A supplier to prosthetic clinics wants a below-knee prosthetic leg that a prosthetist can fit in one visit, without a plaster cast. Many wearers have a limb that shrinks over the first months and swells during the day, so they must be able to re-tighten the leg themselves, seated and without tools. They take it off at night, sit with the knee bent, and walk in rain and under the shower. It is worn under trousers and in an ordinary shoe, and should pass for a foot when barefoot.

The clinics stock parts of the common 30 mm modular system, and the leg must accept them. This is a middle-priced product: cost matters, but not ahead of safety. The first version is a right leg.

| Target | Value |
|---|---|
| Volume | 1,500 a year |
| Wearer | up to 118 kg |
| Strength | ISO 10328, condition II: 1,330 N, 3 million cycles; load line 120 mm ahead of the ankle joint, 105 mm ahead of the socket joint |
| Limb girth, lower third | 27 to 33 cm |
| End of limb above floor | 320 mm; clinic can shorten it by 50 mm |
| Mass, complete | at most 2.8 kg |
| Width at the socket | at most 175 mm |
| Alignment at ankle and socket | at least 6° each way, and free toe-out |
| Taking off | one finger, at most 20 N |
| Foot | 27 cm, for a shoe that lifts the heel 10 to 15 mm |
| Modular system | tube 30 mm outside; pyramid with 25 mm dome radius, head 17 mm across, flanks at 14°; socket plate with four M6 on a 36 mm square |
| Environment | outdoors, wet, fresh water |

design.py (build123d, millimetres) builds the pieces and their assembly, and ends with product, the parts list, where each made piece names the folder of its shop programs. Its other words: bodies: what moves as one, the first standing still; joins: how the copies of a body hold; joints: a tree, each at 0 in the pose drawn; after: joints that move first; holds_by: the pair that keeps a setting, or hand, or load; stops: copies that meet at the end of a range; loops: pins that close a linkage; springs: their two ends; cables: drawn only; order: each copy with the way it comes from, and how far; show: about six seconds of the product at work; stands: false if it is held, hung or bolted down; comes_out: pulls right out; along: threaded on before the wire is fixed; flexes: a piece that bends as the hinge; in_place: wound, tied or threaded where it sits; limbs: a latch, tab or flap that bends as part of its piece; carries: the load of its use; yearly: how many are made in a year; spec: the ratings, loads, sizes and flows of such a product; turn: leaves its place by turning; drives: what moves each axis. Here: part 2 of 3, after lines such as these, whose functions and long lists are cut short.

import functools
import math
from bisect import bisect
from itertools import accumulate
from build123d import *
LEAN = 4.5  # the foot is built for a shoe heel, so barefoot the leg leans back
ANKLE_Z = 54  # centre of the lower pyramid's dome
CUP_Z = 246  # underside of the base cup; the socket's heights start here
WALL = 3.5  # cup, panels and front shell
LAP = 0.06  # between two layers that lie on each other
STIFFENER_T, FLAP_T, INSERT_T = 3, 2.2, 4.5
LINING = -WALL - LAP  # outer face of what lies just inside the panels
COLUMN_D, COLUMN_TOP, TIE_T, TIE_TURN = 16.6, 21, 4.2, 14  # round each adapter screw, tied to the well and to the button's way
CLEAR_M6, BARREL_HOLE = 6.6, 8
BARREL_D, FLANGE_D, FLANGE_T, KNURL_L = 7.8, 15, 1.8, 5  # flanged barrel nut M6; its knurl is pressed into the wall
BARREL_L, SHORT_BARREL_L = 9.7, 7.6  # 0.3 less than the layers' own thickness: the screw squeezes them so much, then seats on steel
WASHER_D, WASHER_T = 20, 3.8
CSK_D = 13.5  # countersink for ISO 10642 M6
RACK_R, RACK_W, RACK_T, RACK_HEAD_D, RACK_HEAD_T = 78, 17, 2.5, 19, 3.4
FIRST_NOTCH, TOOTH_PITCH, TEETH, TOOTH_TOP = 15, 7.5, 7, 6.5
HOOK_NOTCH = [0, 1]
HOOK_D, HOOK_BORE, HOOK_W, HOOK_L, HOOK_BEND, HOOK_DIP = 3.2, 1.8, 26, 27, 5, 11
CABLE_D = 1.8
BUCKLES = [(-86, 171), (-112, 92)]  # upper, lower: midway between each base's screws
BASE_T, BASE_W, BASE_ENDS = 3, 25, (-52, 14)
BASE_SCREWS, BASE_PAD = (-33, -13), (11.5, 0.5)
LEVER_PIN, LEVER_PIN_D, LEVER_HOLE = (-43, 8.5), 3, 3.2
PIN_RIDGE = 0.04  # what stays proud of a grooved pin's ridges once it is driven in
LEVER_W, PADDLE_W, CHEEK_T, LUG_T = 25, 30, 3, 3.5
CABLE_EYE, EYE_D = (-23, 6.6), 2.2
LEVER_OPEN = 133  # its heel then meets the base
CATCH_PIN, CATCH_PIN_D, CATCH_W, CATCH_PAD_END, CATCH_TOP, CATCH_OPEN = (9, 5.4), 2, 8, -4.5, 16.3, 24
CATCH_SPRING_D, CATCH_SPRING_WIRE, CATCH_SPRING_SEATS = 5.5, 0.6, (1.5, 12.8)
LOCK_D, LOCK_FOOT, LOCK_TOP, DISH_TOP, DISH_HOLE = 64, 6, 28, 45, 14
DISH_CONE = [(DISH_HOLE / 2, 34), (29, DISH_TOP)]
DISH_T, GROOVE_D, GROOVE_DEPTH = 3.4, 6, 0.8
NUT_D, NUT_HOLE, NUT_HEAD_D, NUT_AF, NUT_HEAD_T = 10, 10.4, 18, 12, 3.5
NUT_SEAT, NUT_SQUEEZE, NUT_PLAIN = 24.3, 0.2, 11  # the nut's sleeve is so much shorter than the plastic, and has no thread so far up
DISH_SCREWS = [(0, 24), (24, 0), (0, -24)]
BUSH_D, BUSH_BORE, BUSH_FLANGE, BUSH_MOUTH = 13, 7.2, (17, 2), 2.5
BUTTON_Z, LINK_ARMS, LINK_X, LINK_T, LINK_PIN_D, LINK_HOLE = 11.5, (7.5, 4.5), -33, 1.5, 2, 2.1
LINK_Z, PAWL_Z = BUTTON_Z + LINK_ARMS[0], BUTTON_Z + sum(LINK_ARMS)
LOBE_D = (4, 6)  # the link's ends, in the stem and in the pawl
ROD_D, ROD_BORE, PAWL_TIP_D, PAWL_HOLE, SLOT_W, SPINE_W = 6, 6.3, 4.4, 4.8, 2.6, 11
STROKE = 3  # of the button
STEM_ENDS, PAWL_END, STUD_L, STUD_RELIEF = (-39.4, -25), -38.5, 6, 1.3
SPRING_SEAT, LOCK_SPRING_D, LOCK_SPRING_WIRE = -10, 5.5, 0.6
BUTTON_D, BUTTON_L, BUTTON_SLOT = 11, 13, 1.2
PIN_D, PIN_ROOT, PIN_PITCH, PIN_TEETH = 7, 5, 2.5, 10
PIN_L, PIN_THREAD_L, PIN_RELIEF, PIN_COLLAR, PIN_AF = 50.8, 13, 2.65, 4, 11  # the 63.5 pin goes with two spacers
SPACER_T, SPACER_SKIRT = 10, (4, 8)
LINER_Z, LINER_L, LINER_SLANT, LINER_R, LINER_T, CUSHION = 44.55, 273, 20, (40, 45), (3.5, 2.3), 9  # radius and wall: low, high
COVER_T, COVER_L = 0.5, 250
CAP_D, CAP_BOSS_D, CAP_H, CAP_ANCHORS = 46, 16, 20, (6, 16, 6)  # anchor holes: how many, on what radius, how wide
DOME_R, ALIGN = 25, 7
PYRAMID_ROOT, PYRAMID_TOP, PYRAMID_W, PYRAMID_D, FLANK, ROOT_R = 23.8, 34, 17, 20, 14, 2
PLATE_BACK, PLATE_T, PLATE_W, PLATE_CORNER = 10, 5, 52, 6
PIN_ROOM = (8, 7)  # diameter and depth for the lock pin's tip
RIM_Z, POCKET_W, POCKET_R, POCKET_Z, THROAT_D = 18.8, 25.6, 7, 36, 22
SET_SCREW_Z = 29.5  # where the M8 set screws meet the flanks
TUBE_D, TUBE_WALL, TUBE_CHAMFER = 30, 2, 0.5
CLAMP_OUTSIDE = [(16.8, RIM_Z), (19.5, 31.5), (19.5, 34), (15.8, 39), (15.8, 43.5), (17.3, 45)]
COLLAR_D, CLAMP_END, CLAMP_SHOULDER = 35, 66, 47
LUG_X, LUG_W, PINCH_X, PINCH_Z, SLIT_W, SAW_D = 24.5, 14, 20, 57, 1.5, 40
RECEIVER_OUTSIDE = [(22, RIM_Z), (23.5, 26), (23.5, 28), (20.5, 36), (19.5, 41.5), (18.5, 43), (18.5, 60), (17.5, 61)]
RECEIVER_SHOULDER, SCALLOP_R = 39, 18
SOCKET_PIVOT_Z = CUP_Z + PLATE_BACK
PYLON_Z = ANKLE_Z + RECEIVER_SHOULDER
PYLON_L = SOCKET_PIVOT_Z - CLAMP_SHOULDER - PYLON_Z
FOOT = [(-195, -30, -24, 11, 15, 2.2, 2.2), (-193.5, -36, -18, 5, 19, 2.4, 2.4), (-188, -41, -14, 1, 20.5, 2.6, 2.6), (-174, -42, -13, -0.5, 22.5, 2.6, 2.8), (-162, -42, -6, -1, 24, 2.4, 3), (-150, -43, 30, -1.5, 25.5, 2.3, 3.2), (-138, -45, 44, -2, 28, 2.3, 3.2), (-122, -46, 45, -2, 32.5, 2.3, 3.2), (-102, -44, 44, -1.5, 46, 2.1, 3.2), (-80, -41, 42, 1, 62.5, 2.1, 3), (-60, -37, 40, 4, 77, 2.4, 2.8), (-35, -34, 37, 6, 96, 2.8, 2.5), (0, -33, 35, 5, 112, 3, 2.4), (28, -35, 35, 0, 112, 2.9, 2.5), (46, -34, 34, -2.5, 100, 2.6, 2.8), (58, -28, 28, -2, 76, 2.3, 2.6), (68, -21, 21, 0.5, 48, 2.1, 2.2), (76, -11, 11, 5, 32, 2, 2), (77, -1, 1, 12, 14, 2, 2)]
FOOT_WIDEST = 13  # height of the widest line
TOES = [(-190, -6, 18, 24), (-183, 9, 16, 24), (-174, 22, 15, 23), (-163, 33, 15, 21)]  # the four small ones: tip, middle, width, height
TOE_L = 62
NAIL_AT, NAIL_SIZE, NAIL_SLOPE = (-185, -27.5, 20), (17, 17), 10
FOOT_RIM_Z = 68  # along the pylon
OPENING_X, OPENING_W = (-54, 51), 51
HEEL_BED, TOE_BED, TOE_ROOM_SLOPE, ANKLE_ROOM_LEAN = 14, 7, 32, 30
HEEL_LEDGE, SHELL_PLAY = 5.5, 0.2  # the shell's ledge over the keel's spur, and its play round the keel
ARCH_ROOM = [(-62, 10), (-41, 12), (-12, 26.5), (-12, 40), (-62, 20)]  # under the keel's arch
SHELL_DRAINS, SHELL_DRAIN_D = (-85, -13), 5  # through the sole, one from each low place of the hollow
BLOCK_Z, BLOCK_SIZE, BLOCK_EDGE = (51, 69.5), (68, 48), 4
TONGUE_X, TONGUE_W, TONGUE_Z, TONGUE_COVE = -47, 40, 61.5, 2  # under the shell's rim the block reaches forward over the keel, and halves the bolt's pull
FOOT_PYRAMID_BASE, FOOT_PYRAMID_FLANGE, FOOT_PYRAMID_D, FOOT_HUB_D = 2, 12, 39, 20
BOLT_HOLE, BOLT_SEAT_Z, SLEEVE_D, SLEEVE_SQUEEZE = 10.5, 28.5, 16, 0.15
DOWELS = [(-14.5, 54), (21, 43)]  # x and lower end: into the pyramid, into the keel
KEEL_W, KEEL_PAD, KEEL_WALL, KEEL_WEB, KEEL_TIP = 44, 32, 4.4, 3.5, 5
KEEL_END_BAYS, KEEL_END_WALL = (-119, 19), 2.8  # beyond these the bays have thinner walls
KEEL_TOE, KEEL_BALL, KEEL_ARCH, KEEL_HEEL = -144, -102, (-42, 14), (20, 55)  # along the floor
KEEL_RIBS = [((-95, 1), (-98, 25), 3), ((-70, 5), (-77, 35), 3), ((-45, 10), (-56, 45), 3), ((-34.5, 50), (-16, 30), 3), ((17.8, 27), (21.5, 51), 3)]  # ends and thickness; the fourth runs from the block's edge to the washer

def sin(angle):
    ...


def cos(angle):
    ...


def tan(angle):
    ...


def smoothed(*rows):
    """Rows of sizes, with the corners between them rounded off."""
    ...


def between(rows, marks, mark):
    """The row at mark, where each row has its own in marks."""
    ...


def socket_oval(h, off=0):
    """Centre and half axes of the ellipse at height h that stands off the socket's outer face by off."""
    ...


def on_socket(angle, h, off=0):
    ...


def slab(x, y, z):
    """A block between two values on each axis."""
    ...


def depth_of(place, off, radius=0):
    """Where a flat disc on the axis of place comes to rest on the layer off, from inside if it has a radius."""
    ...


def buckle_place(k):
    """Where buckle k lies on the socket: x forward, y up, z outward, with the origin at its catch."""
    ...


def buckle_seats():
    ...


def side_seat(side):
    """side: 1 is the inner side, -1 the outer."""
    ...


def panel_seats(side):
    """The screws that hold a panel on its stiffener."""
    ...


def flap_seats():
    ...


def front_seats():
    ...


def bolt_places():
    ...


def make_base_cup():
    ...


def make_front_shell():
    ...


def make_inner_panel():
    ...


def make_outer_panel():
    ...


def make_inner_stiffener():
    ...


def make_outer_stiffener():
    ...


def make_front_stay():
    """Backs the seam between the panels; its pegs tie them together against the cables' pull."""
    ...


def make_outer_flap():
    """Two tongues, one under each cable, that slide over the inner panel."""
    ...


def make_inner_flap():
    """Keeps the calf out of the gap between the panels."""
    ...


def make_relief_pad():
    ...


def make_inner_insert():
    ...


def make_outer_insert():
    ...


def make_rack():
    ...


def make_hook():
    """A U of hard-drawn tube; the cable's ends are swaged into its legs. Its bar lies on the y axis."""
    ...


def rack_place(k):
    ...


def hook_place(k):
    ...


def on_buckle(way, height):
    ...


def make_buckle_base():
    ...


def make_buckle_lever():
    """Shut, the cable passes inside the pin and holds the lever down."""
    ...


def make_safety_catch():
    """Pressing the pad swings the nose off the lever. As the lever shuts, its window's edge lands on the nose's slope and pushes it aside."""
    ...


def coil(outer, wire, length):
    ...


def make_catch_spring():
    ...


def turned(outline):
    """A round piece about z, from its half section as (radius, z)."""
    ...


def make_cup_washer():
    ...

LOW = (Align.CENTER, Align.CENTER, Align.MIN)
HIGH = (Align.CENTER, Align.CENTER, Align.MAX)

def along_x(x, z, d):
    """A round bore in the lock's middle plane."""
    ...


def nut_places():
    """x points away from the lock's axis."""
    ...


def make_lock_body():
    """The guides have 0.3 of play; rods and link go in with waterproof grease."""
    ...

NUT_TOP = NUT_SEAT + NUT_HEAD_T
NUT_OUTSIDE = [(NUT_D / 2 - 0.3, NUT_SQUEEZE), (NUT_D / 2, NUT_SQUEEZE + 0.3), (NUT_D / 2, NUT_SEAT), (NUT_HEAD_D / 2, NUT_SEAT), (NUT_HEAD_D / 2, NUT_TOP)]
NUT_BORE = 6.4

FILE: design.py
def make_lock_nut():
    """A sleeve nut that reaches down to the adapter's plate, so the screw's preload runs through metal only."""
    with BuildPart() as nut:
        add(turned([*NUT_OUTSIDE, (3, NUT_TOP), (3, NUT_PLAIN), (NUT_BORE / 2, NUT_PLAIN), (NUT_BORE / 2, NUT_SQUEEZE)]))
        Box(NUT_AF, 2 * NUT_HEAD_D, NUT_TOP, align=LOW, mode=Mode.INTERSECT)
    return nut.part


def on_dish(radius):
    (r0, z0), (r1, z1) = DISH_CONE
    return z0 + (radius - r0) * (z1 - z0) / (r1 - r0)


def make_lock_dish():
    """Its grooves run out into the hole, and steer the pin there; its hub holds the bush down."""
    rim, hub, flange_top = LOCK_D / 2, BUSH_FLANGE[0] / 2 + 0.1, LOCK_TOP + BUSH_FLANGE[1] + 0.1
    slope = math.degrees(math.atan(on_dish(1) - on_dish(0)))
    with BuildPart(mode=Mode.PRIVATE) as groove:
        with BuildSketch():
            with Locations((0, 0)):
                SlotOverall(33, GROOVE_D, align=(Align.MIN, Align.CENTER))
            split(bisect_by=Plane.XZ)
        revolve(axis=Axis.X)
    with BuildPart() as dish:
        with Locations(*((x, y, LOCK_TOP) for x, y in DISH_SCREWS)):
            Cone(3.2, 3.4, DISH_TOP - LOCK_TOP, align=LOW)
        add(turned([(0, LOCK_TOP), (rim, LOCK_TOP), (rim, on_dish(rim) - 2), (0, on_dish(0) - 2)]), mode=Mode.INTERSECT)
        add(turned([*DISH_CONE, (rim - 1.2, DISH_TOP), (rim - 0.3, DISH_TOP - 1), (rim, LOCK_TOP), (rim - 2.3, LOCK_TOP), (rim - 2.5, on_dish(rim - 2.5) - DISH_T), (hub + 3, on_dish(hub + 3) - DISH_T), (hub + 2.9, LOCK_TOP), (hub, LOCK_TOP), (hub, flange_top), (DISH_HOLE / 2, flange_top)]))
        with Locations(*((x, y, LOCK_TOP) for x, y in DISH_SCREWS)):
            Cone(1.25, 1.15, 10, align=LOW, mode=Mode.SUBTRACT)
        for turn in range(18, 360, 36):
            add(Rot(0, 0, turn) * Pos(0, 0, on_dish(0)) * Rot(0, -slope, 0) * Pos(0, 0, GROOVE_D / 2 - GROOVE_DEPTH) * groove.part, mode=Mode.SUBTRACT)
    return dish.part


BUSH_TOP = LOCK_TOP + BUSH_FLANGE[1]
BUSH_OUTSIDE = [(BUSH_D / 2 - 0.5, 0.5), (BUSH_D / 2, 1), (BUSH_D / 2, LOCK_TOP), (BUSH_FLANGE[0] / 2, LOCK_TOP), (BUSH_FLANGE[0] / 2, BUSH_TOP)]


def make_lock_bush():
    """Guides the pin, and centres the lock in the cup's floor."""
    with BuildPart() as bush:
        add(turned([*BUSH_OUTSIDE, (BUSH_BORE / 2 + BUSH_MOUTH, BUSH_TOP), (BUSH_BORE / 2, BUSH_TOP - BUSH_MOUTH), (BUSH_BORE / 2, 0.5)]))
        add(along_x((-10, 0), PAWL_Z, PAWL_HOLE), mode=Mode.SUBTRACT)
    return bush.part


PAWL_SLOPE, PAWL_LAND = 30, 0.3
PAWL_TIP, PAWL_CHIN = -PIN_ROOT / 2 - 0.1, -PIN_D / 2 - 0.25
PAWL_OUTSIDE = [(PAWL_TIP_D / 2, PAWL_TIP), (PAWL_TIP_D / 2, -BUSH_D / 2), (ROD_D / 2, -BUSH_D / 2), (ROD_D / 2, PAWL_END + 0.4), (ROD_D / 2 - 0.4, PAWL_END)]
STEM_OUTSIDE = [(1.5, STEM_ENDS[0] - STUD_L), (2, STEM_ENDS[0] - STUD_L + 0.5), (2, STEM_ENDS[0] - STUD_RELIEF), (1.5, STEM_ENDS[0] - STUD_RELIEF), (1.5, STEM_ENDS[0]), (ROD_D / 2, STEM_ENDS[0]), (ROD_D / 2, STEM_ENDS[1] - 0.4), (ROD_D / 2 - 0.4, STEM_ENDS[1])]
ROD_SLOT_R = 0.8
PAWL_RELIEF = (9.7, 1.2)  # length and depth of the flat under the pawl's end, for the link's hub


def rod_slot(lobe):
    """Length and width of the slot for one end of the link."""
    return lobe + 0.3, SLOT_W


def rod(outline, lobe):
    """A round rod on the x axis, slotted for the link."""
    with BuildPart() as piece:
        add(turned([(0, outline[0][1]), *outline, (0, outline[-1][1])]).rotate(Axis.Y, 90))
        with BuildSketch():
            with Locations((LINK_X, 0)):
                RectangleRounded(*rod_slot(lobe), ROD_SLOT_R)
        extrude(amount=ROD_D, both=True, mode=Mode.SUBTRACT)
    return piece.part


def make_pawl():
    """The pin's teeth slide down its slope, and catch under its flat."""
    with BuildPart() as pawl:
        add(rod(PAWL_OUTSIDE, LOBE_D[1]))
        with BuildSketch(Plane.XZ):
            Polygon((PAWL_CHIN, -3), (0, -3), (0, 3), (PAWL_TIP - (3 - PAWL_LAND) * tan(PAWL_SLOPE), 3), (PAWL_TIP, PAWL_LAND), (PAWL_TIP, 0), (PAWL_CHIN, 0), align=None)
            with Locations((PAWL_END, -ROD_D / 2)):
                Rectangle(2 * PAWL_RELIEF[0], 2 * PAWL_RELIEF[1])
        extrude(amount=3, both=True, mode=Mode.SUBTRACT)
    return pawl.part


def make_button_stem():
    return rod(STEM_OUTSIDE, LOBE_D[0])


BUTTON_OUTSIDE = [(BUTTON_D / 2 - 0.5, 0), (BUTTON_D / 2, 0.5), (BUTTON_D / 2, BUTTON_L - 1), (BUTTON_D / 2 - 1, BUTTON_L)]
BUTTON_HOLE = (7.5, 9)  # M4: depth of the thread and of the drill


def make_release_button():
    """Screwed on through the cup's funnel by its slot, with thread lock."""
    with BuildPart() as button:
        add(turned([(0, BUTTON_HOLE[1] + 1), (1.65, BUTTON_HOLE[1]), (1.65, BUTTON_HOLE[0]), (2, BUTTON_HOLE[0]), (2, 0), *BUTTON_OUTSIDE, (0, BUTTON_L)]))
        with Locations((0, 0, BUTTON_L)):
            Box(BUTTON_D + 2, BUTTON_SLOT, 2 * BUTTON_SLOT, mode=Mode.SUBTRACT)
    return button.part


def link_outline():
    with BuildSketch() as outline:
        for y, d in ((-LINK_ARMS[0], LOBE_D[0]), (LINK_ARMS[1], LOBE_D[1]), (0, 5)):
            with Locations((0, y)):
                Circle(d / 2)
        Rectangle(2, LINK_ARMS[0], align=(Align.CENTER, Align.MAX))
        Rectangle(3.6, LINK_ARMS[1], align=(Align.CENTER, Align.MIN))
    return outline.sketch


def make_lock_link():
    """Rocks on its pin: the stem going in draws the pawl out, with 5/3 of the finger's force."""
    with BuildPart() as link:
        with BuildSketch():
            add(link_outline())
            Circle(LINK_HOLE / 2, mode=Mode.SUBTRACT)
        extrude(amount=LINK_T)
    return link.part


def make_lock_spring():
    return coil(LOCK_SPRING_D, LOCK_SPRING_WIRE, SPRING_SEAT - STEM_ENDS[1])


PIN_TOP = LINER_Z + PIN_THREAD_L
PIN_COLLAR_D = 13


def pin_outline():
    """From the threaded end down to the point."""
    outline = [(4, PIN_TOP), (5, PIN_TOP - 1), (5, LINER_Z + PIN_RELIEF), (4, LINER_Z + PIN_RELIEF), (4, LINER_Z), (PIN_COLLAR_D / 2, LINER_Z), (PIN_COLLAR_D / 2, LINER_Z - PIN_COLLAR), (PIN_D / 2, LINER_Z - PIN_COLLAR)]
    for k in range(PIN_TEETH):
        flat = PAWL_Z - 0.05 + (SPACER_T / PIN_PITCH - k) * PIN_PITCH
        outline += [(PIN_D / 2, flat + PIN_PITCH - 0.3), (PIN_ROOT / 2, flat + 0.3), (PIN_ROOT / 2, flat), (PIN_D / 2, flat)]
    return outline + [(PIN_D / 2, PIN_TOP - PIN_L + 4), (1.5, PIN_TOP - PIN_L)]


def make_lock_pin():
    """M10 into the liner's cap, with thread lock; the hexagon takes an 11 mm spanner. Its teeth reach with the spacer or without."""
    with BuildPart() as pin:
        add(turned([(0, PIN_TOP), *pin_outline(), (0, PIN_TOP - PIN_L)]))
        with BuildSketch(Plane.XY.offset(LINER_Z - PIN_COLLAR)):
            Circle(PIN_COLLAR_D)
            RegularPolygon(PIN_AF / 2, 6, major_radius=False, mode=Mode.SUBTRACT)
        extrude(amount=PIN_COLLAR, mode=Mode.SUBTRACT)
    return pin.part


SKIRT_R, SKIRT_Z = LOCK_D / 2 - 1.1, DISH_TOP - SPACER_SKIRT[1]
SPACER_UNDER = [(9, on_dish(9)), DISH_CONE[1], (SKIRT_R - 0.1, DISH_TOP), (SKIRT_R, SKIRT_Z), (SKIRT_R + SPACER_SKIRT[0], SKIRT_Z)]


def make_bottom_spacer():
    """Raises the floor for a short limb. Its skirt is stretched over the dish."""
    return turned([*SPACER_UNDER, (SKIRT_R + SPACER_SKIRT[0] - 0.4, DISH_TOP + SPACER_T), (DISH_CONE[1][0], DISH_TOP + SPACER_T), (9.2, on_dish(9.2) + SPACER_T)])


CAP_OUTSIDE = [(CAP_BOSS_D / 2, 0), (CAP_BOSS_D / 2, CAP_H - 8), (CAP_D / 2, CAP_H - 3), (CAP_D / 2, CAP_H - 1), (CAP_D / 2 - 1, CAP_H)]
CAP_HOLE = (14, 16.4)  # M10: depth of the thread and of the drill


def anchor_holes():
    count, radius, d = CAP_ANCHORS
    return [Solid.make_cylinder(d / 2, CAP_H + 1, Plane(place.position)) for place in PolarLocations(radius, count).local_locations]


def make_liner_cap():
    """A flat umbrella. It is primed, and the silicone runs through its holes, so it neither turns nor pulls out."""
    with BuildPart() as cap:
        add(turned([(0, CAP_HOLE[1] + 2.55), (4.25, CAP_HOLE[1]), (4.25, CAP_HOLE[0]), (5, CAP_HOLE[0]), (5, 0), *CAP_OUTSIDE, (0, CAP_H)]))
        add(anchor_holes(), mode=Mode.SUBTRACT)
    return cap.part


def liner_form(inside=False, under=0):
    """The liner's outside, or so much under it; or the room for the limb."""
    low, high = (radius - wall * inside for radius, wall in zip(LINER_R, LINER_T))
    floor, cone, rise, top = CAP_H + CUSHION, DISH_CONE[1][0], on_dish(1) - on_dish(0), LINER_L + 20
    with BuildPart() as form:
        with BuildSketch(Plane.XZ):
            with BuildLine():
                if inside:
                    end = Spline((0, floor), (25, floor + 4.5), (low, 54), tangents=((1, 0), (high - low, top - 54)))
                else:
                    tip = Polyline((0, 0), (CAP_BOSS_D / 2, 0), (cone, (cone - CAP_BOSS_D / 2) * rise))
                    knuckle = JernArc(tip @ 1, tip % 1, 12, 48)
                    end = TangentArc(knuckle @ 1, (low, 50), tangent=knuckle % 1)
                Polyline(end @ 1, (high, top), (-5, top), (-5, floor * inside), (0, floor * inside))
            make_face()
            if under:
                offset(amount=-under, kind=Kind.INTERSECTION)
            split(bisect_by=Plane.YZ)
        revolve(axis=Axis.Z)
    return form.part


LINER_RIM = Plane((0, 0, LINER_L), z_dir=(sin(LINER_SLANT), 0, cos(LINER_SLANT)))


def make_liner_cover():
    """A knit that stretches round the limb but not along it, so the leg doesn't piston; the silicone is moulded into it."""
    with BuildPart() as cover:
        add(liner_form())
        add(liner_form(under=COVER_T), mode=Mode.SUBTRACT)
        add(slab((-60, 60), (-60, 60), (1.5, COVER_L)), mode=Mode.INTERSECT)
    return cover.part


def make_liner():
    """The smallest of four sizes, for a 27 cm limb; drawn unstretched."""
    with BuildPart() as liner:
        add(liner_form())
        split(bisect_by=LINER_RIM, keep=Keep.BOTTOM)
        add(make_liner_cover(), mode=Mode.SUBTRACT)
        add([liner_form(True), turned([(0, 0), *CAP_OUTSIDE, (0, CAP_H)]).cut(*anchor_holes())], mode=Mode.SUBTRACT)
    return liner.part


# ---------------------------------------------------------------- pyramids, receivers and pylon


def on_dome(z):
    """The dome's radius at a height over its centre; also its height at a radius."""
    return math.sqrt(DOME_R**2 - z**2)


def flank_at(z):
    return PYRAMID_W / 2 - (PYRAMID_TOP - z) * tan(FLANK)


def pyramid(base):
    """The dome and its four-sided boss with a round root, on a base whose half section ends at the dome's foot."""
    neck = (PYRAMID_D / 2, on_dome(PYRAMID_D / 2))
    with BuildPart() as piece:
        with BuildSketch(Plane.XZ):
            with BuildLine():
                Polyline(neck, (PYRAMID_D / 2, PYRAMID_TOP - 0.5), (PYRAMID_D / 2 - 0.5, PYRAMID_TOP), (0, PYRAMID_TOP), *base)
                RadiusArc(base[-1], neck, -DOME_R)
            make_face()
        revolve(axis=Axis.Z)
        with BuildSketch(*(Plane.XZ.rotated((0, 0, turn)) for turn in range(0, 360, 90))):
            with Locations(Location((flank_at(PYRAMID_ROOT), PYRAMID_ROOT), -FLANK)):
                RectangleRounded(12, 15, ROOT_R, align=(Align.MIN, Align.MIN))
        extrude(amount=15, both=True, mode=Mode.SUBTRACT)
    return piece.part


PLATE_FACE = PLATE_BACK + PLATE_T
DOME_RELIEF_D = 16  # each countersink runs on into the foot of the dome
DRILL_POINT = 0.3  # of its diameter


def make_pyramid_adapter():
    """Four-hole socket adapter, its holes on a 36 mm square."""
    d, depth = PIN_ROOM
    with BuildPart() as adapter:
        add(pyramid([(0, PLATE_BACK + depth + DRILL_POINT * d), (d / 2, PLATE_BACK + depth), (d / 2, PLATE_BACK), (PLATE_W, PLATE_BACK), (PLATE_W, PLATE_FACE), (on_dome(PLATE_FACE), PLATE_FACE)]))
        with BuildSketch():
            RectangleRounded(PLATE_W, PLATE_W, PLATE_CORNER)
        extrude(amount=PYRAMID_TOP + 1, mode=Mode.INTERSECT)
        with Locations(*((x, y, PLATE_FACE + (DOME_RELIEF_D - CSK_D) / 2) for x, y in bolt_places())):
            CounterSinkHole(CLEAR_M6 / 2, DOME_RELIEF_D / 2, 10, 90)
    return adapter.part


FOOT_PYRAMID_SEAT = BLOCK_Z[1] - ANKLE_Z
FOOT_THREAD = (12.5, 15)  # M10: depth of the thread and of the drill
DOWEL_D, DOWEL_L, DOWEL_SEAT, DOWEL_CLEAR, DOWEL_DEPTH = 4, 16, 3.97, 4.1, 4.5


def foot_pyramid_base():
    """From the hub's end to the foot of the dome."""
    hub, rim, low, flange = FOOT_HUB_D / 2, FOOT_PYRAMID_D / 2, FOOT_PYRAMID_BASE, FOOT_PYRAMID_FLANGE
    return [(hub - 0.5, low), (hub, low + 0.5), (hub, flange), (rim - 0.5, flange), (rim, flange + 0.5), (rim, on_dome(rim))]


def make_foot_pyramid():
    thread, drilled = (FOOT_PYRAMID_BASE + depth for depth in FOOT_THREAD)
    with BuildPart() as piece:
        add(pyramid([(0, drilled + DRILL_POINT * 8.5), (4.25, drilled), (4.25, thread), (5, thread), (5, FOOT_PYRAMID_BASE), *foot_pyramid_base()]))
        with Locations((DOWELS[0][0], 0, FOOT_PYRAMID_FLANGE)):
            Cylinder(DOWEL_CLEAR / 2, DOWEL_DEPTH, align=LOW, mode=Mode.SUBTRACT)
    return piece.part


def set_screw_axes():
    """For each flank, a plane on it where the screw's tip bears, with z outward."""
    return [Plane(Rot(0, 0, turn) * Pos(flank_at(SET_SCREW_Z), 0, SET_SCREW_Z) * Rot(0, 90 + FLANK, 0)) for turn in range(0, 360, 90)]


def receiver_inside(shoulder, end, bore):
    """From the tube's end to the pyramid's pocket."""
    return [(bore / 2 + 0.5, end), (bore / 2, end - 0.5), (bore / 2, shoulder), (THROAT_D / 2, shoulder), (THROAT_D / 2, on_dome(THROAT_D / 2))]


def receiver(outside, shoulder, bore):
    """A hollow seat for the dome, a pocket for the boss, four M8 holes, and a bore for the tube."""
    inside, rim = receiver_inside(shoulder, outside[-1][1], bore), (on_dome(RIM_Z), RIM_Z)
    with BuildPart() as piece:
        with BuildSketch(Plane.XZ):
            with BuildLine():
                Polyline(rim, *outside, *inside)
                RadiusArc(rim, inside[-1], -DOME_R)
            make_face()
        revolve(axis=Axis.Z)
        with BuildSketch():
            RectangleRounded(POCKET_W, POCKET_W, POCKET_R)
        extrude(amount=POCKET_Z, mode=Mode.SUBTRACT)
        with Locations(*set_screw_axes()):
            Cylinder(4, 20, align=LOW, mode=Mode.SUBTRACT)
    return piece.part


CLAMP_BORE, BOND_BORE = TUBE_D + 0.04, TUBE_D + 0.1
COLLAR_Z = CLAMP_OUTSIDE[-1][1]
CLAMP_LUG = [(LUG_X - 2, COLLAR_Z), (LUG_X, COLLAR_Z + 4), (LUG_X, CLAMP_END - 4), (LUG_X - 4, CLAMP_END)]
SAW_X, SAW_Z = 31, CLAMP_END - 6  # where the slitting saw stops
SPOT_FACE = (9, 1)


def collar_outline():
    """The collar with its lug, seen along the tube."""
    with BuildSketch() as outline:
        Circle(COLLAR_D / 2)
        Rectangle(LUG_X, LUG_W, align=(Align.MIN, Align.CENTER))
        fillet(outline.vertices().group_by(Axis.X)[-1], 3)
        fillet([v for v in outline.vertices() if abs(abs(v.Y) - LUG_W / 2) < 0.01 and v.X < COLLAR_D / 2], 3.2)
    return outline.sketch


def make_tube_clamp():
    with BuildPart() as clamp:
        add(receiver(CLAMP_OUTSIDE + CLAMP_LUG, CLAMP_SHOULDER, CLAMP_BORE))
        with BuildSketch(Plane.XY.offset(COLLAR_Z)):
            Circle(LUG_X + 2)
            add(collar_outline(), mode=Mode.SUBTRACT)
        extrude(amount=CLAMP_END - COLLAR_Z, mode=Mode.SUBTRACT)
        with BuildSketch(Plane.XZ):
            with Locations((SAW_X, SAW_Z + 15)):
                SlotCenterToCenter(30, SAW_D, rotation=90)
        extrude(amount=SLIT_W / 2, both=True, mode=Mode.SUBTRACT)
        with Locations(Plane((PINCH_X, 0, PINCH_Z), z_dir=(0, -1, 0))):
            Cylinder(2.5, 20, align=HIGH, mode=Mode.SUBTRACT)
            Cylinder(2.75, 20, align=LOW, mode=Mode.SUBTRACT)
            with Locations((0, 0, LUG_W / 2 - SPOT_FACE[1])):
                Cylinder(SPOT_FACE[0] / 2, 20, align=LOW, mode=Mode.SUBTRACT)
    return clamp.part


def make_lower_receiver():
    """Its skirt is bevelled away between the screws."""
    with BuildPart() as piece:
        add(receiver(RECEIVER_OUTSIDE, RECEIVER_SHOULDER, BOND_BORE))
        with BuildSketch(*(Plane.XZ.rotated((0, 0, turn)) for turn in range(45, 360, 90))):
            Polygon((SCALLOP_R - 1, RIM_Z - 1), (SCALLOP_R + 8, RIM_Z - 1), (SCALLOP_R + 8, RIM_Z + 8), align=None)
        extrude(amount=20, both=True, mode=Mode.SUBTRACT)
    return piece.part


def make_pylon():
    with BuildPart() as tube:
        with BuildSketch():
            Circle(TUBE_D / 2)
            Circle(TUBE_D / 2 - TUBE_WALL, mode=Mode.SUBTRACT)
        extrude(amount=PYLON_L)
        chamfer([e for e in tube.edges().filter_by(GeomType.CIRCLE) if e.radius > TUBE_D / 2 - 0.1], TUBE_CHAMFER)
    return tube.part


# ---------------------------------------------------------------- foot


def foot_section(x, y0, y1, z0, z1, upper, lower):
    """The outline across the foot at x; both halves lean in from the widest line."""
    y, half, edges = (y0 + y1) / 2, (y1 - y0) / 2, []
    for high, power in ((z1 - FOOT_WIDEST, upper), (z0 - FOOT_WIDEST, lower)):
        lean = min(tan(2) * abs(high), 0.6 * half)
        turns = [k * 180 / 400 for k in range(401)]
        rise = [abs(sin(t)) ** (2 / power) if 0 < k < 400 else 0 for k, t in enumerate(turns)]
        fine = [(x, y + (half - lean * r) * math.copysign(abs(cos(t)) ** (2 / power), cos(t)), FOOT_WIDEST + high * r) for t, r in zip(turns, rise)]
        run = [0, *accumulate(math.dist(a, b) for a, b in zip(fine, fine[1:]))]
        points = [Vector(between(fine, run, run[-1] * k / 12)) for k in range(13)]
        ways = [Vector(0, -lean, way * high).normalized() * (run[-1] / 12) for way in (1, -1)]
        edges.append(Edge.make_spline(points, ways, parameters=list(range(13)), scale=False))
    return Wire(edges)


def foot_body(rows, count):
    """A smooth solid along x through sections at even steps."""
    rows = smoothed(*rows)
    run = [0, *accumulate(math.hypot(b[0] - a[0], max(abs(v - u) for u, v in zip(a[1:5], b[1:5]))) for a, b in zip(rows, rows[1:]))]
    return Solid.make_loft([foot_section(*between(rows, run, run[-1] * k / count)) for k in range(count + 1)])


def toe(tip, middle, width, height):
    steps = [(0, 0.15, 0), (0.8, 0.65, 0), (6, 1, 0), (20, 1.04, 3), (40, 1.04, 6), (TOE_L, 0.55, 3)]  # way back, fullness, rise
    return foot_body([(tip + x, middle - f * width / 2, middle + f * width / 2, FOOT_WIDEST - min(f, 1) * (FOOT_WIDEST - 1.5), FOOT_WIDEST + f * (height - 4 - FOOT_WIDEST) + rise, 2.2, 2.4) for x, f, rise in steps], 20)


RIM = Plane(Rot(0, LEAN, 0) * Pos(0, 0, FOOT_RIM_Z))


@functools.cache
def foot_outside():
    with BuildPart() as foot:
        add(foot_body(FOOT, 56))
        for sizes in TOES:
            add(toe(*sizes))
        split(bisect_by=RIM, keep=Keep.BOTTOM)
        split(bisect_by=Plane.XY, keep=Keep.TOP)
        with BuildSketch(Plane(NAIL_AT, z_dir=(-sin(NAIL_SLOPE), 0, cos(NAIL_SLOPE)))):
            RectangleRounded(*NAIL_SIZE, 6)
        extrude(amount=6, taper=-30, mode=Mode.SUBTRACT)
    return foot.part


def ankle_room():
    """The part of the hollow under the opening. It leans forward, and a ledge lies over the keel's spur."""
    lean, top, spur, heel = tan(ANKLE_ROOM_LEAN), FOOT_RIM_Z + 6, HEEL_BED + KEEL_TIP + SHELL_PLAY, KEEL_HEEL[1] + SHELL_PLAY
    sections = []
    for z, rear in ((HEEL_BED, heel), (spur, heel), (spur + 0.8, heel - HEEL_LEDGE), (top + 6, OPENING_X[1] + 1)):
        front, width = OPENING_X[0] + (top - z) * lean, OPENING_W - (top - z) * 2 * tan(3)
        with BuildSketch(Plane.XY.offset(z)) as section:
            with Locations(((front + rear) / 2, 0)):
                RectangleRounded(rear - front, width, width / 2 - 4)
        sections.append(section.sketch.face().outer_wire())
    return Solid.make_loft(sections, ruled=True)


def toe_room():
    """The part of the hollow that slopes down to the ball of the foot. Its blunt end lies on the keel's tip, so the shell can't slide off the spur."""
    sections = []
    for z, length, grow in ((TOE_BED, 86, 0), (TOE_BED + KEEL_TIP + 0.5, 105, 0.2), (100, 112, 2.3)):
        front = KEEL_TOE - SHELL_PLAY + max(z - TOE_BED - KEEL_TIP - 0.5, 0) / tan(TOE_ROOM_SLOPE) - 2 * max(grow - 0.2, 0)
        with BuildSketch(Plane.XY.offset(z)) as section:
            with Locations((front + length / 2, 0)):
                RectangleRounded(length, KEEL_W + 2 * (SHELL_PLAY + grow), 13 + grow)
        sections.append(section.sketch.face().outer_wire())
    with BuildPart() as room:
        add(Solid.make_loft(sections, ruled=True))
        with BuildSketch(Plane.XZ):
            Polygon(*ARCH_ROOM, align=None)
        extrude(amount=KEEL_W / 2 + SHELL_PLAY + 0.1, both=True)
    return room.part


def make_foot_shell():
    with BuildPart() as shell:
        add(foot_outside())
        add(ankle_room(), mode=Mode.SUBTRACT)
        add(toe_room(), mode=Mode.SUBTRACT)
        add([Solid.make_cylinder(SHELL_DRAIN_D / 2, HEEL_BED + 2, Plane((x, 0, -1))) for x in SHELL_DRAINS], mode=Mode.SUBTRACT)
    return shell.part


def upright(x, z):
    """A place on the floor, as the leaning leg sees it."""
    return x * cos(LEAN) - z * sin(LEAN), x * sin(LEAN) + z * cos(LEAN)


def keel_side():
    """A beam to the ball of the foot, as deep as its moment asks; a heel on the shell's cushion; the bolt's seat between them."""
    spur = HEEL_BED + KEEL_TIP
    sole = [upright(KEEL_TOE - 1, TOE_BED), upright(KEEL_BALL, TOE_BED), upright(*KEEL_ARCH), (-17, BOLT_SEAT_Z - 0.5), (16, BOLT_SEAT_Z - 0.5), upright(KEEL_HEEL[0], HEEL_BED), upright(KEEL_HEEL[1] + 1, HEEL_BED)]
    back = [upright(KEEL_HEEL[1] + 1, spur), upright(KEEL_HEEL[1] - HEEL_LEDGE - 1, spur), (KEEL_PAD, BLOCK_Z[0] + 0.4), (TONGUE_X + 1, BLOCK_Z[0] + 0.4), upright(KEEL_TOE - 1, TOE_BED + KEEL_TIP - 1)]
    with BuildSketch() as side:
        Polygon(*sole, *back, align=None)
        for corner, radius in ((sole[1], 80), (sole[2], 40), (sole[3], 20), (sole[4], 1), (sole[5], 3)):
            fillet(side.vertices().sort_by_distance(corner)[0], radius)
    return side.sketch


def keel_pockets():
    """What is cored from each side: the bays between two flanges and the ribs."""
    with BuildSketch() as bays:
        add(keel_side())
        offset(amount=-KEEL_END_WALL)
        with Locations((KEEL_END_BAYS[0], 0)):
            Rectangle(KEEL_END_BAYS[1] - KEEL_END_BAYS[0], 200, align=(Align.MIN, Align.CENTER), mode=Mode.SUBTRACT)
        add(split(offset(keel_side(), -KEEL_WALL, mode=Mode.PRIVATE), Plane.YZ.offset(KEEL_END_BAYS[0] + KEEL_END_WALL), mode=Mode.PRIVATE))
        for start, end, thickness in KEEL_RIBS:
            with Locations((Vector(start) + Vector(end)) / 2):
                SlotCenterToCenter(math.dist(start, end), thickness, rotation=math.degrees(math.atan2(end[1] - start[1], end[0] - start[0])), mode=Mode.SUBTRACT)
        offset(amount=-0.8)
        offset(amount=0.8)
    with BuildPart() as pockets:
        for side in (1, -1):
            with BuildSketch(Plane.XZ.offset(side * KEEL_WEB / 2)):
                add(bays.sketch)
            extrude(amount=KEEL_W / 2, dir=(0, -side, 0), taper=-0.55)
        with Locations((0, 0, BOLT_SEAT_Z)):
            Cylinder(SLEEVE_D / 2 + KEEL_END_WALL, BLOCK_Z[0] - BOLT_SEAT_Z, align=LOW, mode=Mode.SUBTRACT)
        with Locations((DOWELS[1][0], 0, DOWELS[1][1] - 3)):
            Cylinder(DOWEL_D / 2 + 2.5, BLOCK_Z[0], align=LOW, mode=Mode.SUBTRACT)
    return pockets.part


def keel_plan():
    """The keel's round ends; above the spur it is shorter by the shell's ledge."""
    with BuildPart() as plan:
        for rear, heights in ((KEEL_HEEL[1], (0, HEEL_BED + KEEL_TIP + 0.1)), (KEEL_HEEL[1] - HEEL_LEDGE, (0, 70))):
            with BuildSketch(Plane.XY.offset(heights[0])):
                with Locations(((rear + KEEL_TOE) / 2, 0)):
                    RectangleRounded(rear - KEEL_TOE, KEEL_W, KEEL_W / 2 - 0.5)
            extrude(amount=heights[1] - heights[0])
    return plan.part.rotate(Axis.Y, -LEAN)


def keel_slides():
    """From above, the flat pad and the dowel's hole; from below, the washer's seat and the sleeve's hole."""
    pad, (x, low) = BLOCK_Z[0], DOWELS[1]
    upper = slab((TONGUE_X - 2, KEEL_PAD + 2), (-KEEL_W / 2 - 2, KEEL_W / 2 + 2), (pad, 90)) + Solid.make_cylinder(DOWEL_CLEAR / 2, 20, Plane((x, 0, low - 0.5)))
    seat, bore = WASHER_M10[1] / 2 + 0.3, SLEEVE_D / 2 + 0.05
    return upper, turned([(0, -40), (seat + 0.7, -40), (seat, BOLT_SEAT_Z), (bore + 0.22, BOLT_SEAT_Z), (bore, pad), (0, pad)])


def make_keel():
    with BuildPart() as keel:
        with BuildSketch(Plane.XZ):
            add(keel_side())
        extrude(amount=KEEL_W / 2 + 1, both=True, taper=0.55)
        add(keel_plan(), mode=Mode.INTERSECT)
        add(keel_pockets(), mode=Mode.SUBTRACT)
        add(keel_slides(), mode=Mode.SUBTRACT)
    return keel.part


SLEEVE_L, SLEEVE_CHAMFER = BLOCK_Z[0] - BOLT_SEAT_Z - SLEEVE_SQUEEZE, 0.3


def make_keel_sleeve():
    """The foot bolt squeezes the keel a little, and then clamps metal only."""
    inner, outer, edge = BOLT_HOLE / 2, SLEEVE_D / 2, SLEEVE_CHAMFER
    return turned([(inner, 0), (outer - edge, 0), (outer, edge), (outer, SLEEVE_L - edge), (outer - edge, SLEEVE_L), (inner, SLEEVE_L)])


BLOCK_SEATS = [(FOOT_PYRAMID_D + 0.1, FOOT_PYRAMID_SEAT - FOOT_PYRAMID_FLANGE), (FOOT_HUB_D + 0.6, FOOT_PYRAMID_SEAT - FOOT_PYRAMID_BASE + 0.3)]  # diameter and depth: the flange seats, the hub is clear
BLIND_DOWEL = DOWELS[1][1] + DOWEL_L - BLOCK_Z[0] + 1.5


def block_plan():
    """The block with its tongue, seen from above."""
    length, width = BLOCK_SIZE
    with BuildSketch() as plan:
        Polygon((TONGUE_X, -TONGUE_W / 2), ((width - length) / 2, -width / 2), ((width - length) / 2, width / 2), (TONGUE_X, TONGUE_W / 2), align=None)
        fillet(plan.vertices().group_by(Axis.X)[0], 6)
        SlotOverall(length, width)
    return plan.sketch


def make_ankle_block():
    length, width = BLOCK_SIZE
    with BuildPart() as block:
        with BuildSketch(Plane.XY.offset(BLOCK_Z[0])):
            add(block_plan())
        extrude(amount=TONGUE_Z + TONGUE_COVE - BLOCK_Z[0])
        with BuildSketch(Plane.XZ):
            with Locations((-length / 2, TONGUE_Z)):
                RectangleRounded(width / 2, 10, TONGUE_COVE, align=(Align.MAX, Align.MIN))
        revolve(axis=Axis(((width - length) / 2, 0, 0), (0, 0, 1)), revolution_arc=90, mode=Mode.SUBTRACT)
        split(bisect_by=Plane.XZ)
        mirror(about=Plane.XZ)
        with BuildSketch(Plane.XY.offset(BLOCK_Z[0])):
            SlotOverall(length, width)
        extrude(amount=BLOCK_Z[1] - BLOCK_Z[0])
        fillet(block.edges().group_by(Axis.Z)[-1], BLOCK_EDGE)
        with Locations((0, 0, BLOCK_Z[1])):
            for d, depth in BLOCK_SEATS:
                CounterBoreHole(BOLT_HOLE / 2, d / 2, depth)
        with Locations((DOWELS[0][0], 0, BLOCK_Z[1])):
            Hole(DOWEL_SEAT / 2)
        with Locations((DOWELS[1][0], 0, BLOCK_Z[0])):
            Hole(DOWEL_SEAT / 2, BLIND_DOWEL)
    return block.part


# ---------------------------------------------------------------- bought parts


def shank(d, length, top=0):
    return [(0, -length), (d / 2 - 0.6, -length), (d / 2, -length + 0.6), (d / 2, top)]


def socket_screw(outline, key, depth):
    with BuildPart() as screw:
        add(turned(outline))
        with BuildSketch(Plane.XY.offset(outline[-1][1])):
            RegularPolygon(key / 2, 6, major_radius=False)
        extrude(amount=-depth, mode=Mode.SUBTRACT)
    return screw.part


def make_button_screw(length):
    with BuildPart() as screw:
        with BuildSketch(Plane.XZ):
            with BuildLine():
                Polyline((2.4, 3.3), (0, 3.3), *shank(6, length), (5.25, 0), (5.25, 0.5))
                RadiusArc((5.25, 0.5), (2.4, 3.3), -6)
            make_face()
        revolve(axis=Axis.Z)
        with BuildSketch(Plane.XY.offset(3.3)):
            RegularPolygon(2, 6, major_radius=False)
        extrude(amount=-2.1, mode=Mode.SUBTRACT)
    return screw.part


def make_countersunk_screw(length):
    return socket_screw([*shank(6, length, -3.72), (6.72, 0), (0, 0)], 4, 2.6)


def make_set_screw(length):
    return socket_screw([*shank(8, length), (0, 0)], 4, 4.7)


def make_cap_screw(d, length, head, key):
    return socket_screw([*shank(d, length), (head / 2, 0), (head / 2, 0.9 * d), (head / 2 - 0.1 * d, d), (0, d)], key, 0.55 * d)


def make_tapping_screw():
    return turned([(0, -13), (0.3, -13), (1.45, -10.7), (1.45, 0), (2.75, 0), (2.75, 1.4), (1.8, 2.4), (0, 2.4)])


def make_barrel_nut(length):
    knurl = BARREL_HOLE / 2 + PIN_RIDGE
    return turned([(3, -FLANGE_T), (FLANGE_D / 2 - 0.5, -FLANGE_T), (FLANGE_D / 2, 0), (knurl, 0), (knurl, KNURL_L), (BARREL_D / 2, KNURL_L + 0.5), (BARREL_D / 2, length - 0.4), (BARREL_D / 2 - 0.4, length), (3, length)])


def make_dowel(d, length):
    return turned([(0, 0), (0.4 * d, 0), (d / 2, 0.1 * d), (d / 2, length - 0.1 * d), (0.4 * d, length), (0, length)])


def make_grooved_pin(d, length, start, end):
    with BuildPart() as pin:
        add(make_dowel(d, length))
        with Locations((0, 0, start)):
            Cylinder(d / 2 + PIN_RIDGE, end - start, align=LOW)
    return pin.part


def make_washer(hole, outside, thickness):
    return turned([(hole / 2, 0), (outside / 2, 0), (outside / 2, thickness), (hole / 2, thickness)])


# ---------------------------------------------------------------- where everything sits

LEG = Rot(0, LEAN, 0)
ANKLE = LEG * Pos(0, 0, ANKLE_Z)
UPPER = LEG * Pos(0, 0, SOCKET_PIVOT_Z) * Rot(180, 0, 0)
CUP = LEG * Pos(0, 0, CUP_Z)
BUCKLE = [CUP * buckle_place(k) for k in range(2)]
RACK = [CUP * rack_place(k) for k in range(2)]
HOOK = [CUP * hook_place(k) for k in range(2)]

PINCH = UPPER * Plane((PINCH_X, SPOT_FACE[1] - LUG_W / 2, PINCH_Z), z_dir=(0, -1, 0)).location
UPPER_SET_L, LOWER_SET_L, ADAPTER_SCREW_L = 14, 16, 30
UPPER_SET = [UPPER * place.location * Pos(0, 0, UPPER_SET_L) for place in set_screw_axes()]
LOWER_SET = [ANKLE * place.location * Pos(0, 0, LOWER_SET_L) for place in set_screw_axes()]
WASHER_M6, WASHER_M10 = (6.4, 12, 1.6), (10.5, 30, 2.5)
LEVER_PIN_L, CATCH_PIN_L, LINK_PIN_L = 24, 14, 10
SIDE_SEATS = [side_seat(1), side_seat(-1)]
WALL_SEATS = panel_seats(1) + buckle_seats() + front_seats()


def pin_across(spot, length):
    return Pos(spot[0], length / 2, spot[1]) * Rot(90, 0, 0)


def resting(place, off, radius=0):
    """The place of a screw's head on the layer off, or of a nut's flange under it."""
    return CUP * place.location * Pos(0, 0, depth_of(place, off, radius))


def spot(frame, *local):
    return [round(v, 3) for v in (frame * Pos(*local)).position]


def way(frame, *local):
    return [round(v, 5) for v in (frame * Pos(*local)).position - frame.position]


if __name__ == "__main__":
    rack, hook, base, lever, catch, catch_spring = make_rack(), make_hook(), make_buckle_base(), make_buckle_lever(), make_safety_catch(), make_catch_spring()
    wall_screw, flap_washer, side_screw, adapter_screw = make_button_screw(10), make_washer(*WASHER_M6), make_countersunk_screw(14), make_countersunk_screw(ADAPTER_SCREW_L)
    barrel_nut, short_nut, washer, nut, dish_screw = make_barrel_nut(BARREL_L), make_barrel_nut(SHORT_BARREL_L), make_cup_washer(), make_lock_nut(), make_tapping_screw()
    upper_set, lower_set, dowel = make_set_screw(UPPER_SET_L), make_set_screw(LOWER_SET_L), make_dowel(DOWEL_D, DOWEL_L)
    lever_pin, catch_pin = make_grooved_pin(LEVER_PIN_D, LEVER_PIN_L, LEVER_PIN_L / 3, 2 * LEVER_PIN_L / 3), make_grooved_pin(CATCH_PIN_D, CATCH_PIN_L, 0.3, 3)
    assembly = Compound(children=[
        Location() * make_foot_shell(),  # Foot shell-1
        LEG * make_keel(),  # Keel-1
        LEG * make_ankle_block(),  # Ankle block-1
        ANKLE * make_foot_pyramid(),  # Foot pyramid-1
        *[LEG * Pos(x, 0, z) * dowel for x, z in DOWELS],  # Foot dowel
        LEG * Pos(0, 0, BOLT_SEAT_Z) * make_keel_sleeve(),  # Keel sleeve-1
        LEG * Pos(0, 0, BOLT_SEAT_Z - WASHER_M10[2]) * make_washer(*WASHER_M10),  # Foot washer-1
        LEG * Pos(0, 0, BOLT_SEAT_Z - WASHER_M10[2]) * Rot(180, 0, 0) * make_cap_screw(10, 40, 16, 8),  # Foot bolt, thread lock-1
        ANKLE * make_lower_receiver(),  # Lower receiver-1
        *[place * lower_set for place in LOWER_SET],  # Lower set screw, thread lock
        LEG * Pos(0, 0, PYLON_Z) * make_pylon(),  # Pylon-1
        UPPER * make_tube_clamp(),  # Tube clamp-1
        PINCH * make_cap_screw(5, 12, 8.5, 4),  # Pinch screw, thread lock-1
        *[place * upper_set for place in UPPER_SET],  # Upper set screw, thread lock
        UPPER * make_pyramid_adapter(),  # Pyramid adapter-1
        *[UPPER * Pos(x, y, PLATE_FACE - 0.03) * adapter_screw for x, y in bolt_places()],  # Adapter screw, thread lock
        CUP * make_base_cup(),  # Base cup-1
        CUP * make_lock_body(),  # Lock body-1
        CUP * make_lock_dish(),  # Lock dish-1
        CUP * make_lock_bush(),  # Lock bush-1
        *[CUP * place * nut for place in nut_places()],  # Lock nut
        *[CUP * Pos(x, y, COLUMN_TOP) * Rot(180, 0, 0) * dish_screw for x, y in DISH_SCREWS],  # Dish screw
        CUP * Pos(0, 0, PAWL_Z) * make_pawl(),  # Pawl-1
        CUP * Pos(0, 0, BUTTON_Z) * make_button_stem(),  # Button stem-1
        CUP * Pos(STEM_ENDS[0], 0, BUTTON_Z) * Rot(0, -90, 0) * make_release_button(),  # Release button-1
        CUP * pin_across((LINK_X, LINK_Z), LINK_T) * make_lock_link(),  # Lock link-1
        CUP * pin_across((LINK_X, LINK_Z), LINK_PIN_L) * make_grooved_pin(LINK_PIN_D, LINK_PIN_L, 0.3, 3.5),  # Link pin-1
        CUP * Pos(STEM_ENDS[1], 0, BUTTON_Z) * Rot(0, 90, 0) * make_lock_spring(),  # Lock spring-1
        CUP * make_bottom_spacer(),  # Bottom spacer-1
        CUP * make_lock_pin(),  # Lock pin-1
        CUP * Pos(0, 0, LINER_Z) * make_liner_cap(),  # Liner cap-1
        CUP * Pos(0, 0, LINER_Z) * make_liner(),  # Liner-1
        CUP * Pos(0, 0, LINER_Z) * make_liner_cover(),  # Liner cover-1
        CUP * make_front_shell(),  # Front shell-1
        CUP * make_inner_panel(),  # Inner panel-1
        CUP * make_outer_panel(),  # Outer panel-1
        CUP * make_inner_stiffener(),  # Inner stiffener-1
        CUP * make_outer_stiffener(),  # Outer stiffener-1
        CUP * make_front_stay(),  # Front stay-1
        CUP * make_outer_flap(),  # Outer flap-1
        CUP * make_inner_flap(),  # Inner flap-1
        CUP * make_inner_insert(),  # Inner insert-1
        CUP * make_outer_insert(),  # Outer insert-1
        CUP * make_relief_pad(),  # Relief pad-1
        *[place * rack for place in RACK],  # Rack
        *[place * hook for place in HOOK],  # Cable hook
        *[place * base for place in BUCKLE],  # Buckle base
        *[place * lever for place in BUCKLE],  # Buckle lever
        *[place * catch for place in BUCKLE],  # Safety catch
        *[place * Pos(0, 0, CATCH_SPRING_SEATS[0]) * catch_spring for place in BUCKLE],  # Catch spring
        *[place * pin_across(on_buckle(*LEVER_PIN), LEVER_PIN_L) * lever_pin for place in BUCKLE],  # Lever pin
        *[place * pin_across(CATCH_PIN, CATCH_PIN_L) * catch_pin for place in BUCKLE],  # Catch pin
        *[place * Pos(0, 0, RACK_HEAD_T) * wall_screw for place in RACK],  # Wall screw, thread lock
        *[CUP * place.location * Pos(0, 0, BASE_T + BASE_PAD[1]) * wall_screw for place in buckle_seats()],  # Wall screw, thread lock
        *[resting(place, LAP + WALL) * wall_screw for place in front_seats()],  # Wall screw, thread lock
        *[resting(place, LAP + FLAP_T) * Pos(0, 0, WASHER_M6[2]) * wall_screw for place in flap_seats()],  # Wall screw, thread lock
        *[resting(place, LAP + FLAP_T) * flap_washer for place in flap_seats()],  # Flap washer
        *[resting(place, LAP + WALL) * washer for place in SIDE_SEATS],  # Cup washer
        *[resting(place, LAP + WALL) * Pos(0, 0, WASHER_T - 0.03) * side_screw for place in SIDE_SEATS],  # Side screw, thread lock
        *[resting(place, LINING - STIFFENER_T, FLANGE_D / 2) * barrel_nut for place in WALL_SEATS + SIDE_SEATS],  # Barrel nut
        *[resting(place, LINING - FLAP_T, FLANGE_D / 2) * short_nut for place in flap_seats()],  # Short barrel nut
    ])


# ---------------------------------------------------------------- the product

UP, DOWN, FORWARD, BACK, OUTWARD = way(LEG, 0, 0, 1), way(LEG, 0, 0, -1), way(LEG, -1, 0, 0), way(LEG, 1, 0, 0), [0, 1, 0]
LEVELS = ["upper", "lower"]
FOUR = range(1, 5)
BACKED_OUT = 1350  # degrees of a set screw that free the pyramid's whole range
TOE_FLEX, HEEL_FLEX, TONGUE_FLEX = 4, 3, 10  # keel and sole under the heaviest wearer; the flap with the buckles open
HOOK_LIFT, NOTCH_TURN = 9, math.degrees(TOOTH_PITCH / RACK_R)
TEST_LOAD, TOE_ARM, SOCKET_ARM = 1330, 0.12, 0.105  # N and m: ISO 10328, condition II, at the two pyramids
TOE_LOAD_X = -131
LINK_SWING = math.degrees(math.asin(STROKE / LINK_ARMS[0]))
GREY, BLACK = "#77787a plastic", "#1b1c1e plastic"


def made(name, material, finish, **more):
    return {name: {"folder": name.lower().replace(" ", "_"), "material": material, "finish": finish, **more}}


def thread(male, d, pitch, start, end):
    return {"threads": [{"male": male, "d": d, "pitch": pitch, "from": list(start), "to": list(end)}]}


def bought(name, what):
    return {name: {"bought": what, "finish": "stainless steel", "material": "stainless steel 304"}}


def set_screw(name, length):
    return {name: {"bought": f"ISO4026 M8x{length}", "finish": "stainless steel", "material": "stainless steel 17-4PH"}}  # made to order, precipitation-hardened


def special(name, what, grams, **more):
    return {name: {**bought(name, what)[name], "grams": grams, **more}}


def put(copy, direction=None, travel=40):
    return {"put": [copy] if isinstance(copy, str) else copy, **({"from": direction, "travel": travel} if direction else {})}


def led_in(copy, *moves):
    """A piece that comes in by several straight moves, each a direction and a length, counted from its place outward."""
    return {"put": [copy], "path": [[v * length for v in direction] for direction, length in moves]}


def wall_fastener(nut, screw, place):
    """A barrel nut is pressed in from inside the socket, then its screw from outside."""
    frame = CUP * place.location
    return [led_in(nut, (way(frame, 0, 0, -1), BARREL_L + 2), (way(frame, 0, 0.5, -0.5), 20), (UP, 340)), put(screw, way(frame, 0, 0, 1), 30)]


def wall_steps(*numbers):
    return [step for k in numbers for step in wall_fastener(f"Barrel nut-{k + 1}", f"Wall screw, thread lock-{k + 1}", WALL_SEATS[k])]


def closure_cable(k):
    """One loop: from a leg of the hook round the back, through the lever's eyes, and back to the other leg. The kit has three lengths; the fitter takes the one that suits the limb's girth at that height."""
    hook_body, lever_body = f"{LEVELS[k]} hook", f"{LEVELS[k]} lever"
    x, z = on_buckle(*CABLE_EYE)
    strands = []
    for side in (1, -1):
        start = (hook_place(k) * Pos(HOOK_L, side * HOOK_W / 2, 0)).position
        first = math.degrees(math.atan2(-start.Y, socket_oval(start.Z)[0] - start.X))
        last, level = 360 + BUCKLES[k][0] - 30, BUCKLES[k][1] + side * (LEVER_W / 2 + 2.2)
        points = [[hook_body, spot(HOOK[k], HOOK_L - 1, side * HOOK_W / 2, 0), way(HOOK[k], 1, 0, 0)]]
        for step in range(1, 8):
            angle, h = first + (last - first) * step / 7, start.Z + (level - start.Z) * step / 7
            here, ahead = (on_socket(angle + turn, h + turn * (level - start.Z) / (last - first), FLAP_T + CABLE_D / 2 + 0.3) for turn in (0, 1))
            points.append(["socket", spot(CUP, *here), way(CUP, *(ahead - here).normalized())])
        points.append([lever_body, spot(BUCKLE[k], x - 5.5, side * (LEVER_W / 2 + 3.5), z - 3), way(BUCKLE[k], 0.85, 0, 0.53)])
        points.append([lever_body, spot(BUCKLE[k], x, side * (LEVER_W / 2 - 2), z), way(BUCKLE[k], 0, -side, 0)])
        strands.append(points)
    back = [[body, point, [-v for v in direction]] for body, point, direction in strands[1][::-1]]
    return {"d": CABLE_D, "finish": "black plastic", "through": strands[0] + back}


def set_screw_joints(level, on, places, length):
    return [{"name": f"{level} set screw {k}", "type": "screw", "on": on, "moves": f"{level} set screw {k}", "at": spot(place, 0, 0, 0), "axis": way(place, 0, 0, 1), "pitch": 1.25, "range": [0, round(length / 1.25) * 360], "comes_out": True} for k, place in zip(FOUR, places)]


def set_screws(level, angle):
    return {f"{level} set screw {k}": angle for k in FOUR}


def pyramid_joint(name, on, moves, frame, level, male):
    return {"name": name, "type": "ball", "on": on, "moves": moves, "at": spot(frame, 0, 0, 0), "axis": UP, "range": {"tilt": [-ALIGN, ALIGN], "lean": [-ALIGN, ALIGN], "turn": [0, 0]}, "after": set_screws(level, BACKED_OUT), "lifts_off": True, "holds_by": [f"{level.capitalize()} set screw, thread lock-1", male]}


def buckle_joints(k):
    level, n, (x, z) = LEVELS[k], k + 1, on_buckle(*LEVER_PIN)
    return [
        {"name": f"{level} catch", "type": "hinge", "on": "socket", "moves": f"{level} catch", "at": spot(BUCKLE[k], CATCH_PIN[0], 0, CATCH_PIN[1]), "axis": way(BUCKLE[k], 0, -1, 0), "range": [0, CATCH_OPEN]},
        {"name": f"{level} buckle", "type": "hinge", "on": "socket", "moves": f"{level} lever", "at": spot(BUCKLE[k], x, 0, z), "axis": way(BUCKLE[k], 0, -1, 0), "range": [0, LEVER_OPEN], "after": {f"{level} catch": CATCH_OPEN}, "holds_by": [f"Safety catch-{n}", f"Buckle lever-{n}"]},
        {"name": f"{level} closure", "type": "turn-slide", "on": "socket", "moves": f"{level} hook", "at": spot(RACK[k], 0, 0, -RACK_R), "axis": way(HOOK[k], -0.45, 0, 0.893), "about": way(RACK[k], 0, 1, 0),
         "range": {"slide": [0, HOOK_LIFT], "turn": [-HOOK_NOTCH[k] * NOTCH_TURN, (TEETH - 1 - HOOK_NOTCH[k]) * NOTCH_TURN]},
         "after": {f"{level} catch": CATCH_OPEN, f"{level} buckle": LEVER_OPEN, f"{level} closure.slide": HOOK_LIFT}, "comes_out": True, "holds_by": [f"Cable hook-{n}", f"Rack-{n}"]},
    ]


def buckle_steps(k):
    n, out, sideways = k + 1, way(BUCKLE[k], 0, 0, 1), way(BUCKLE[k], 0, 1, 0)
    return [
        put(f"Buckle base-{n}", out),
        *wall_steps(2 * k + 2, 2 * k + 3),
        put(f"Catch spring-{n}", out, 20),
        {"group": f"{LEVELS[k]} lever", "steps": [put(f"Buckle lever-{n}"), led_in(f"Safety catch-{n}", (way(BUCKLE[k], -1, 0, 0), 2.1), (way(BUCKLE[k], 0, 0, -1), 25))]},
        put(f"@{LEVELS[k]} lever", out),
        put([f"Lever pin-{n}", f"Catch pin-{n}"], sideways, 28),
    ]


def both(joint, value):
    return {f"{level} {joint}": value for level in LEVELS}


NUT_LAYERS = 2 * ["Inner stiffener"] + 4 * ["Outer stiffener"] + 2 * ["Front stay"] + ["Inner stiffener", "Outer stiffener"]
LOCK_STEPS = [
    put("Lock body-1"), put("Lock bush-1", UP), put("Lock spring-1", FORWARD), put("Button stem-1", FORWARD), put("Pawl-1", FORWARD, 45),
    put("Lock link-1", UP, 30), put("Link pin-1", OUTWARD, 25), put([f"Lock nut-{k}" for k in FOUR], UP, 20), put("Lock dish-1", UP, 20),
    put([f"Dish screw-{k}" for k in (1, 2, 3)], DOWN),
]
SOCKET_STEPS = [
    put("Base cup-1"), put(["Inner stiffener-1", "Outer stiffener-1"], UP, 80), put("Inner panel-1", [0, -1, 0], 80), put("Outer panel-1", OUTWARD, 80),
    led_in("Front stay-1", (BACK, 20), (UP, 300)), put("Front shell-1", DOWN, 240),
    *(step for k, place in enumerate(SIDE_SEATS) for step in (put(f"Cup washer-{k + 1}", way(CUP * place.location, 0, 0, 1)), *wall_fastener(f"Barrel nut-{k + 9}", f"Side screw, thread lock-{k + 1}", place))),
    *wall_steps(6, 7),
    {"group": "lock", "steps": LOCK_STEPS}, put("@lock", UP, 340), put("Pyramid adapter-1", DOWN),
    put([f"Adapter screw, thread lock-{k}" for k in FOUR], DOWN, 60), put("Release button-1", FORWARD),
    *(step for k in range(2) for step in (put(f"Rack-{k + 1}", way(RACK[k], 0.3, 0, 0.95)), *wall_steps(k))),
    put("Outer flap-1", BACK, 60), led_in("Inner flap-1", (way(LEG, -0.92, 0.38, 0), 12), (FORWARD, 24), (UP, 280)),
    *(step for k, place in enumerate(flap_seats()) for step in (put(f"Flap washer-{k + 1}", way(CUP * place.location, 0, 0, 1)), *wall_fastener(f"Short barrel nut-{k + 1}", f"Wall screw, thread lock-{k + 9}", place))),
    *buckle_steps(0), *buckle_steps(1),
    *(put(f"Cable hook-{k + 1}", way(HOOK[k], -0.45, 0, 0.89), 30) for k in range(2)),
    put("Bottom spacer-1", UP, 320),
    led_in("Inner insert-1", (OUTWARD, 14), (UP, 320)), put("Outer insert-1", UP, 320), led_in("Relief pad-1", (BACK, 20), (UP, 300)),
]

product = {
    "name": "Adjustable below-knee prosthetic leg",
    "yearly": 1500,
    "pieces": {
        # The foot shell is of dense polyurethane, the insert and its pads of neoprene sponge
        **made("Foot shell", "foam", "#f5c9ad plastic"),
        **made("Keel", "PA6-GF30", BLACK),
        **made("Keel sleeve", "stainless steel 303", "stainless steel"),
        **made("Ankle block", "aluminium 6061-T6", "white paint"),
        **made("Foot pyramid", "stainless steel 17-4PH", "polished steel", **thread(False, 10, 1.5, (0, 0, FOOT_PYRAMID_BASE), (0, 0, FOOT_PYRAMID_BASE + FOOT_THREAD[0]))),
        **made("Pyramid adapter", "stainless steel 17-4PH", "polished steel"),
        **made("Tube clamp", "stainless steel 17-4PH", "polished steel"),
        **made("Lower receiver", "aluminium 7075-T6", "black anodised"),
        **made("Pylon", "aluminium 7075-T6", "black anodised"),
        **made("Base cup", "PA6-GF30", "#2c2d2c plastic"),
        **made("Front shell", "PA6", GREY),
        **made("Inner panel", "PA6", GREY),
        **made("Outer panel", "PA6", GREY),
        **made("Inner stiffener", "PA6-GF30", BLACK),
        **made("Outer stiffener", "PA6-GF30", BLACK),
        **made("Front stay", "PA6-GF30", BLACK),
        **made("Outer flap", "PP", BLACK),
        **made("Inner flap", "PP", BLACK),
        **made("Inner insert", "foam", "#17191d rubber"),
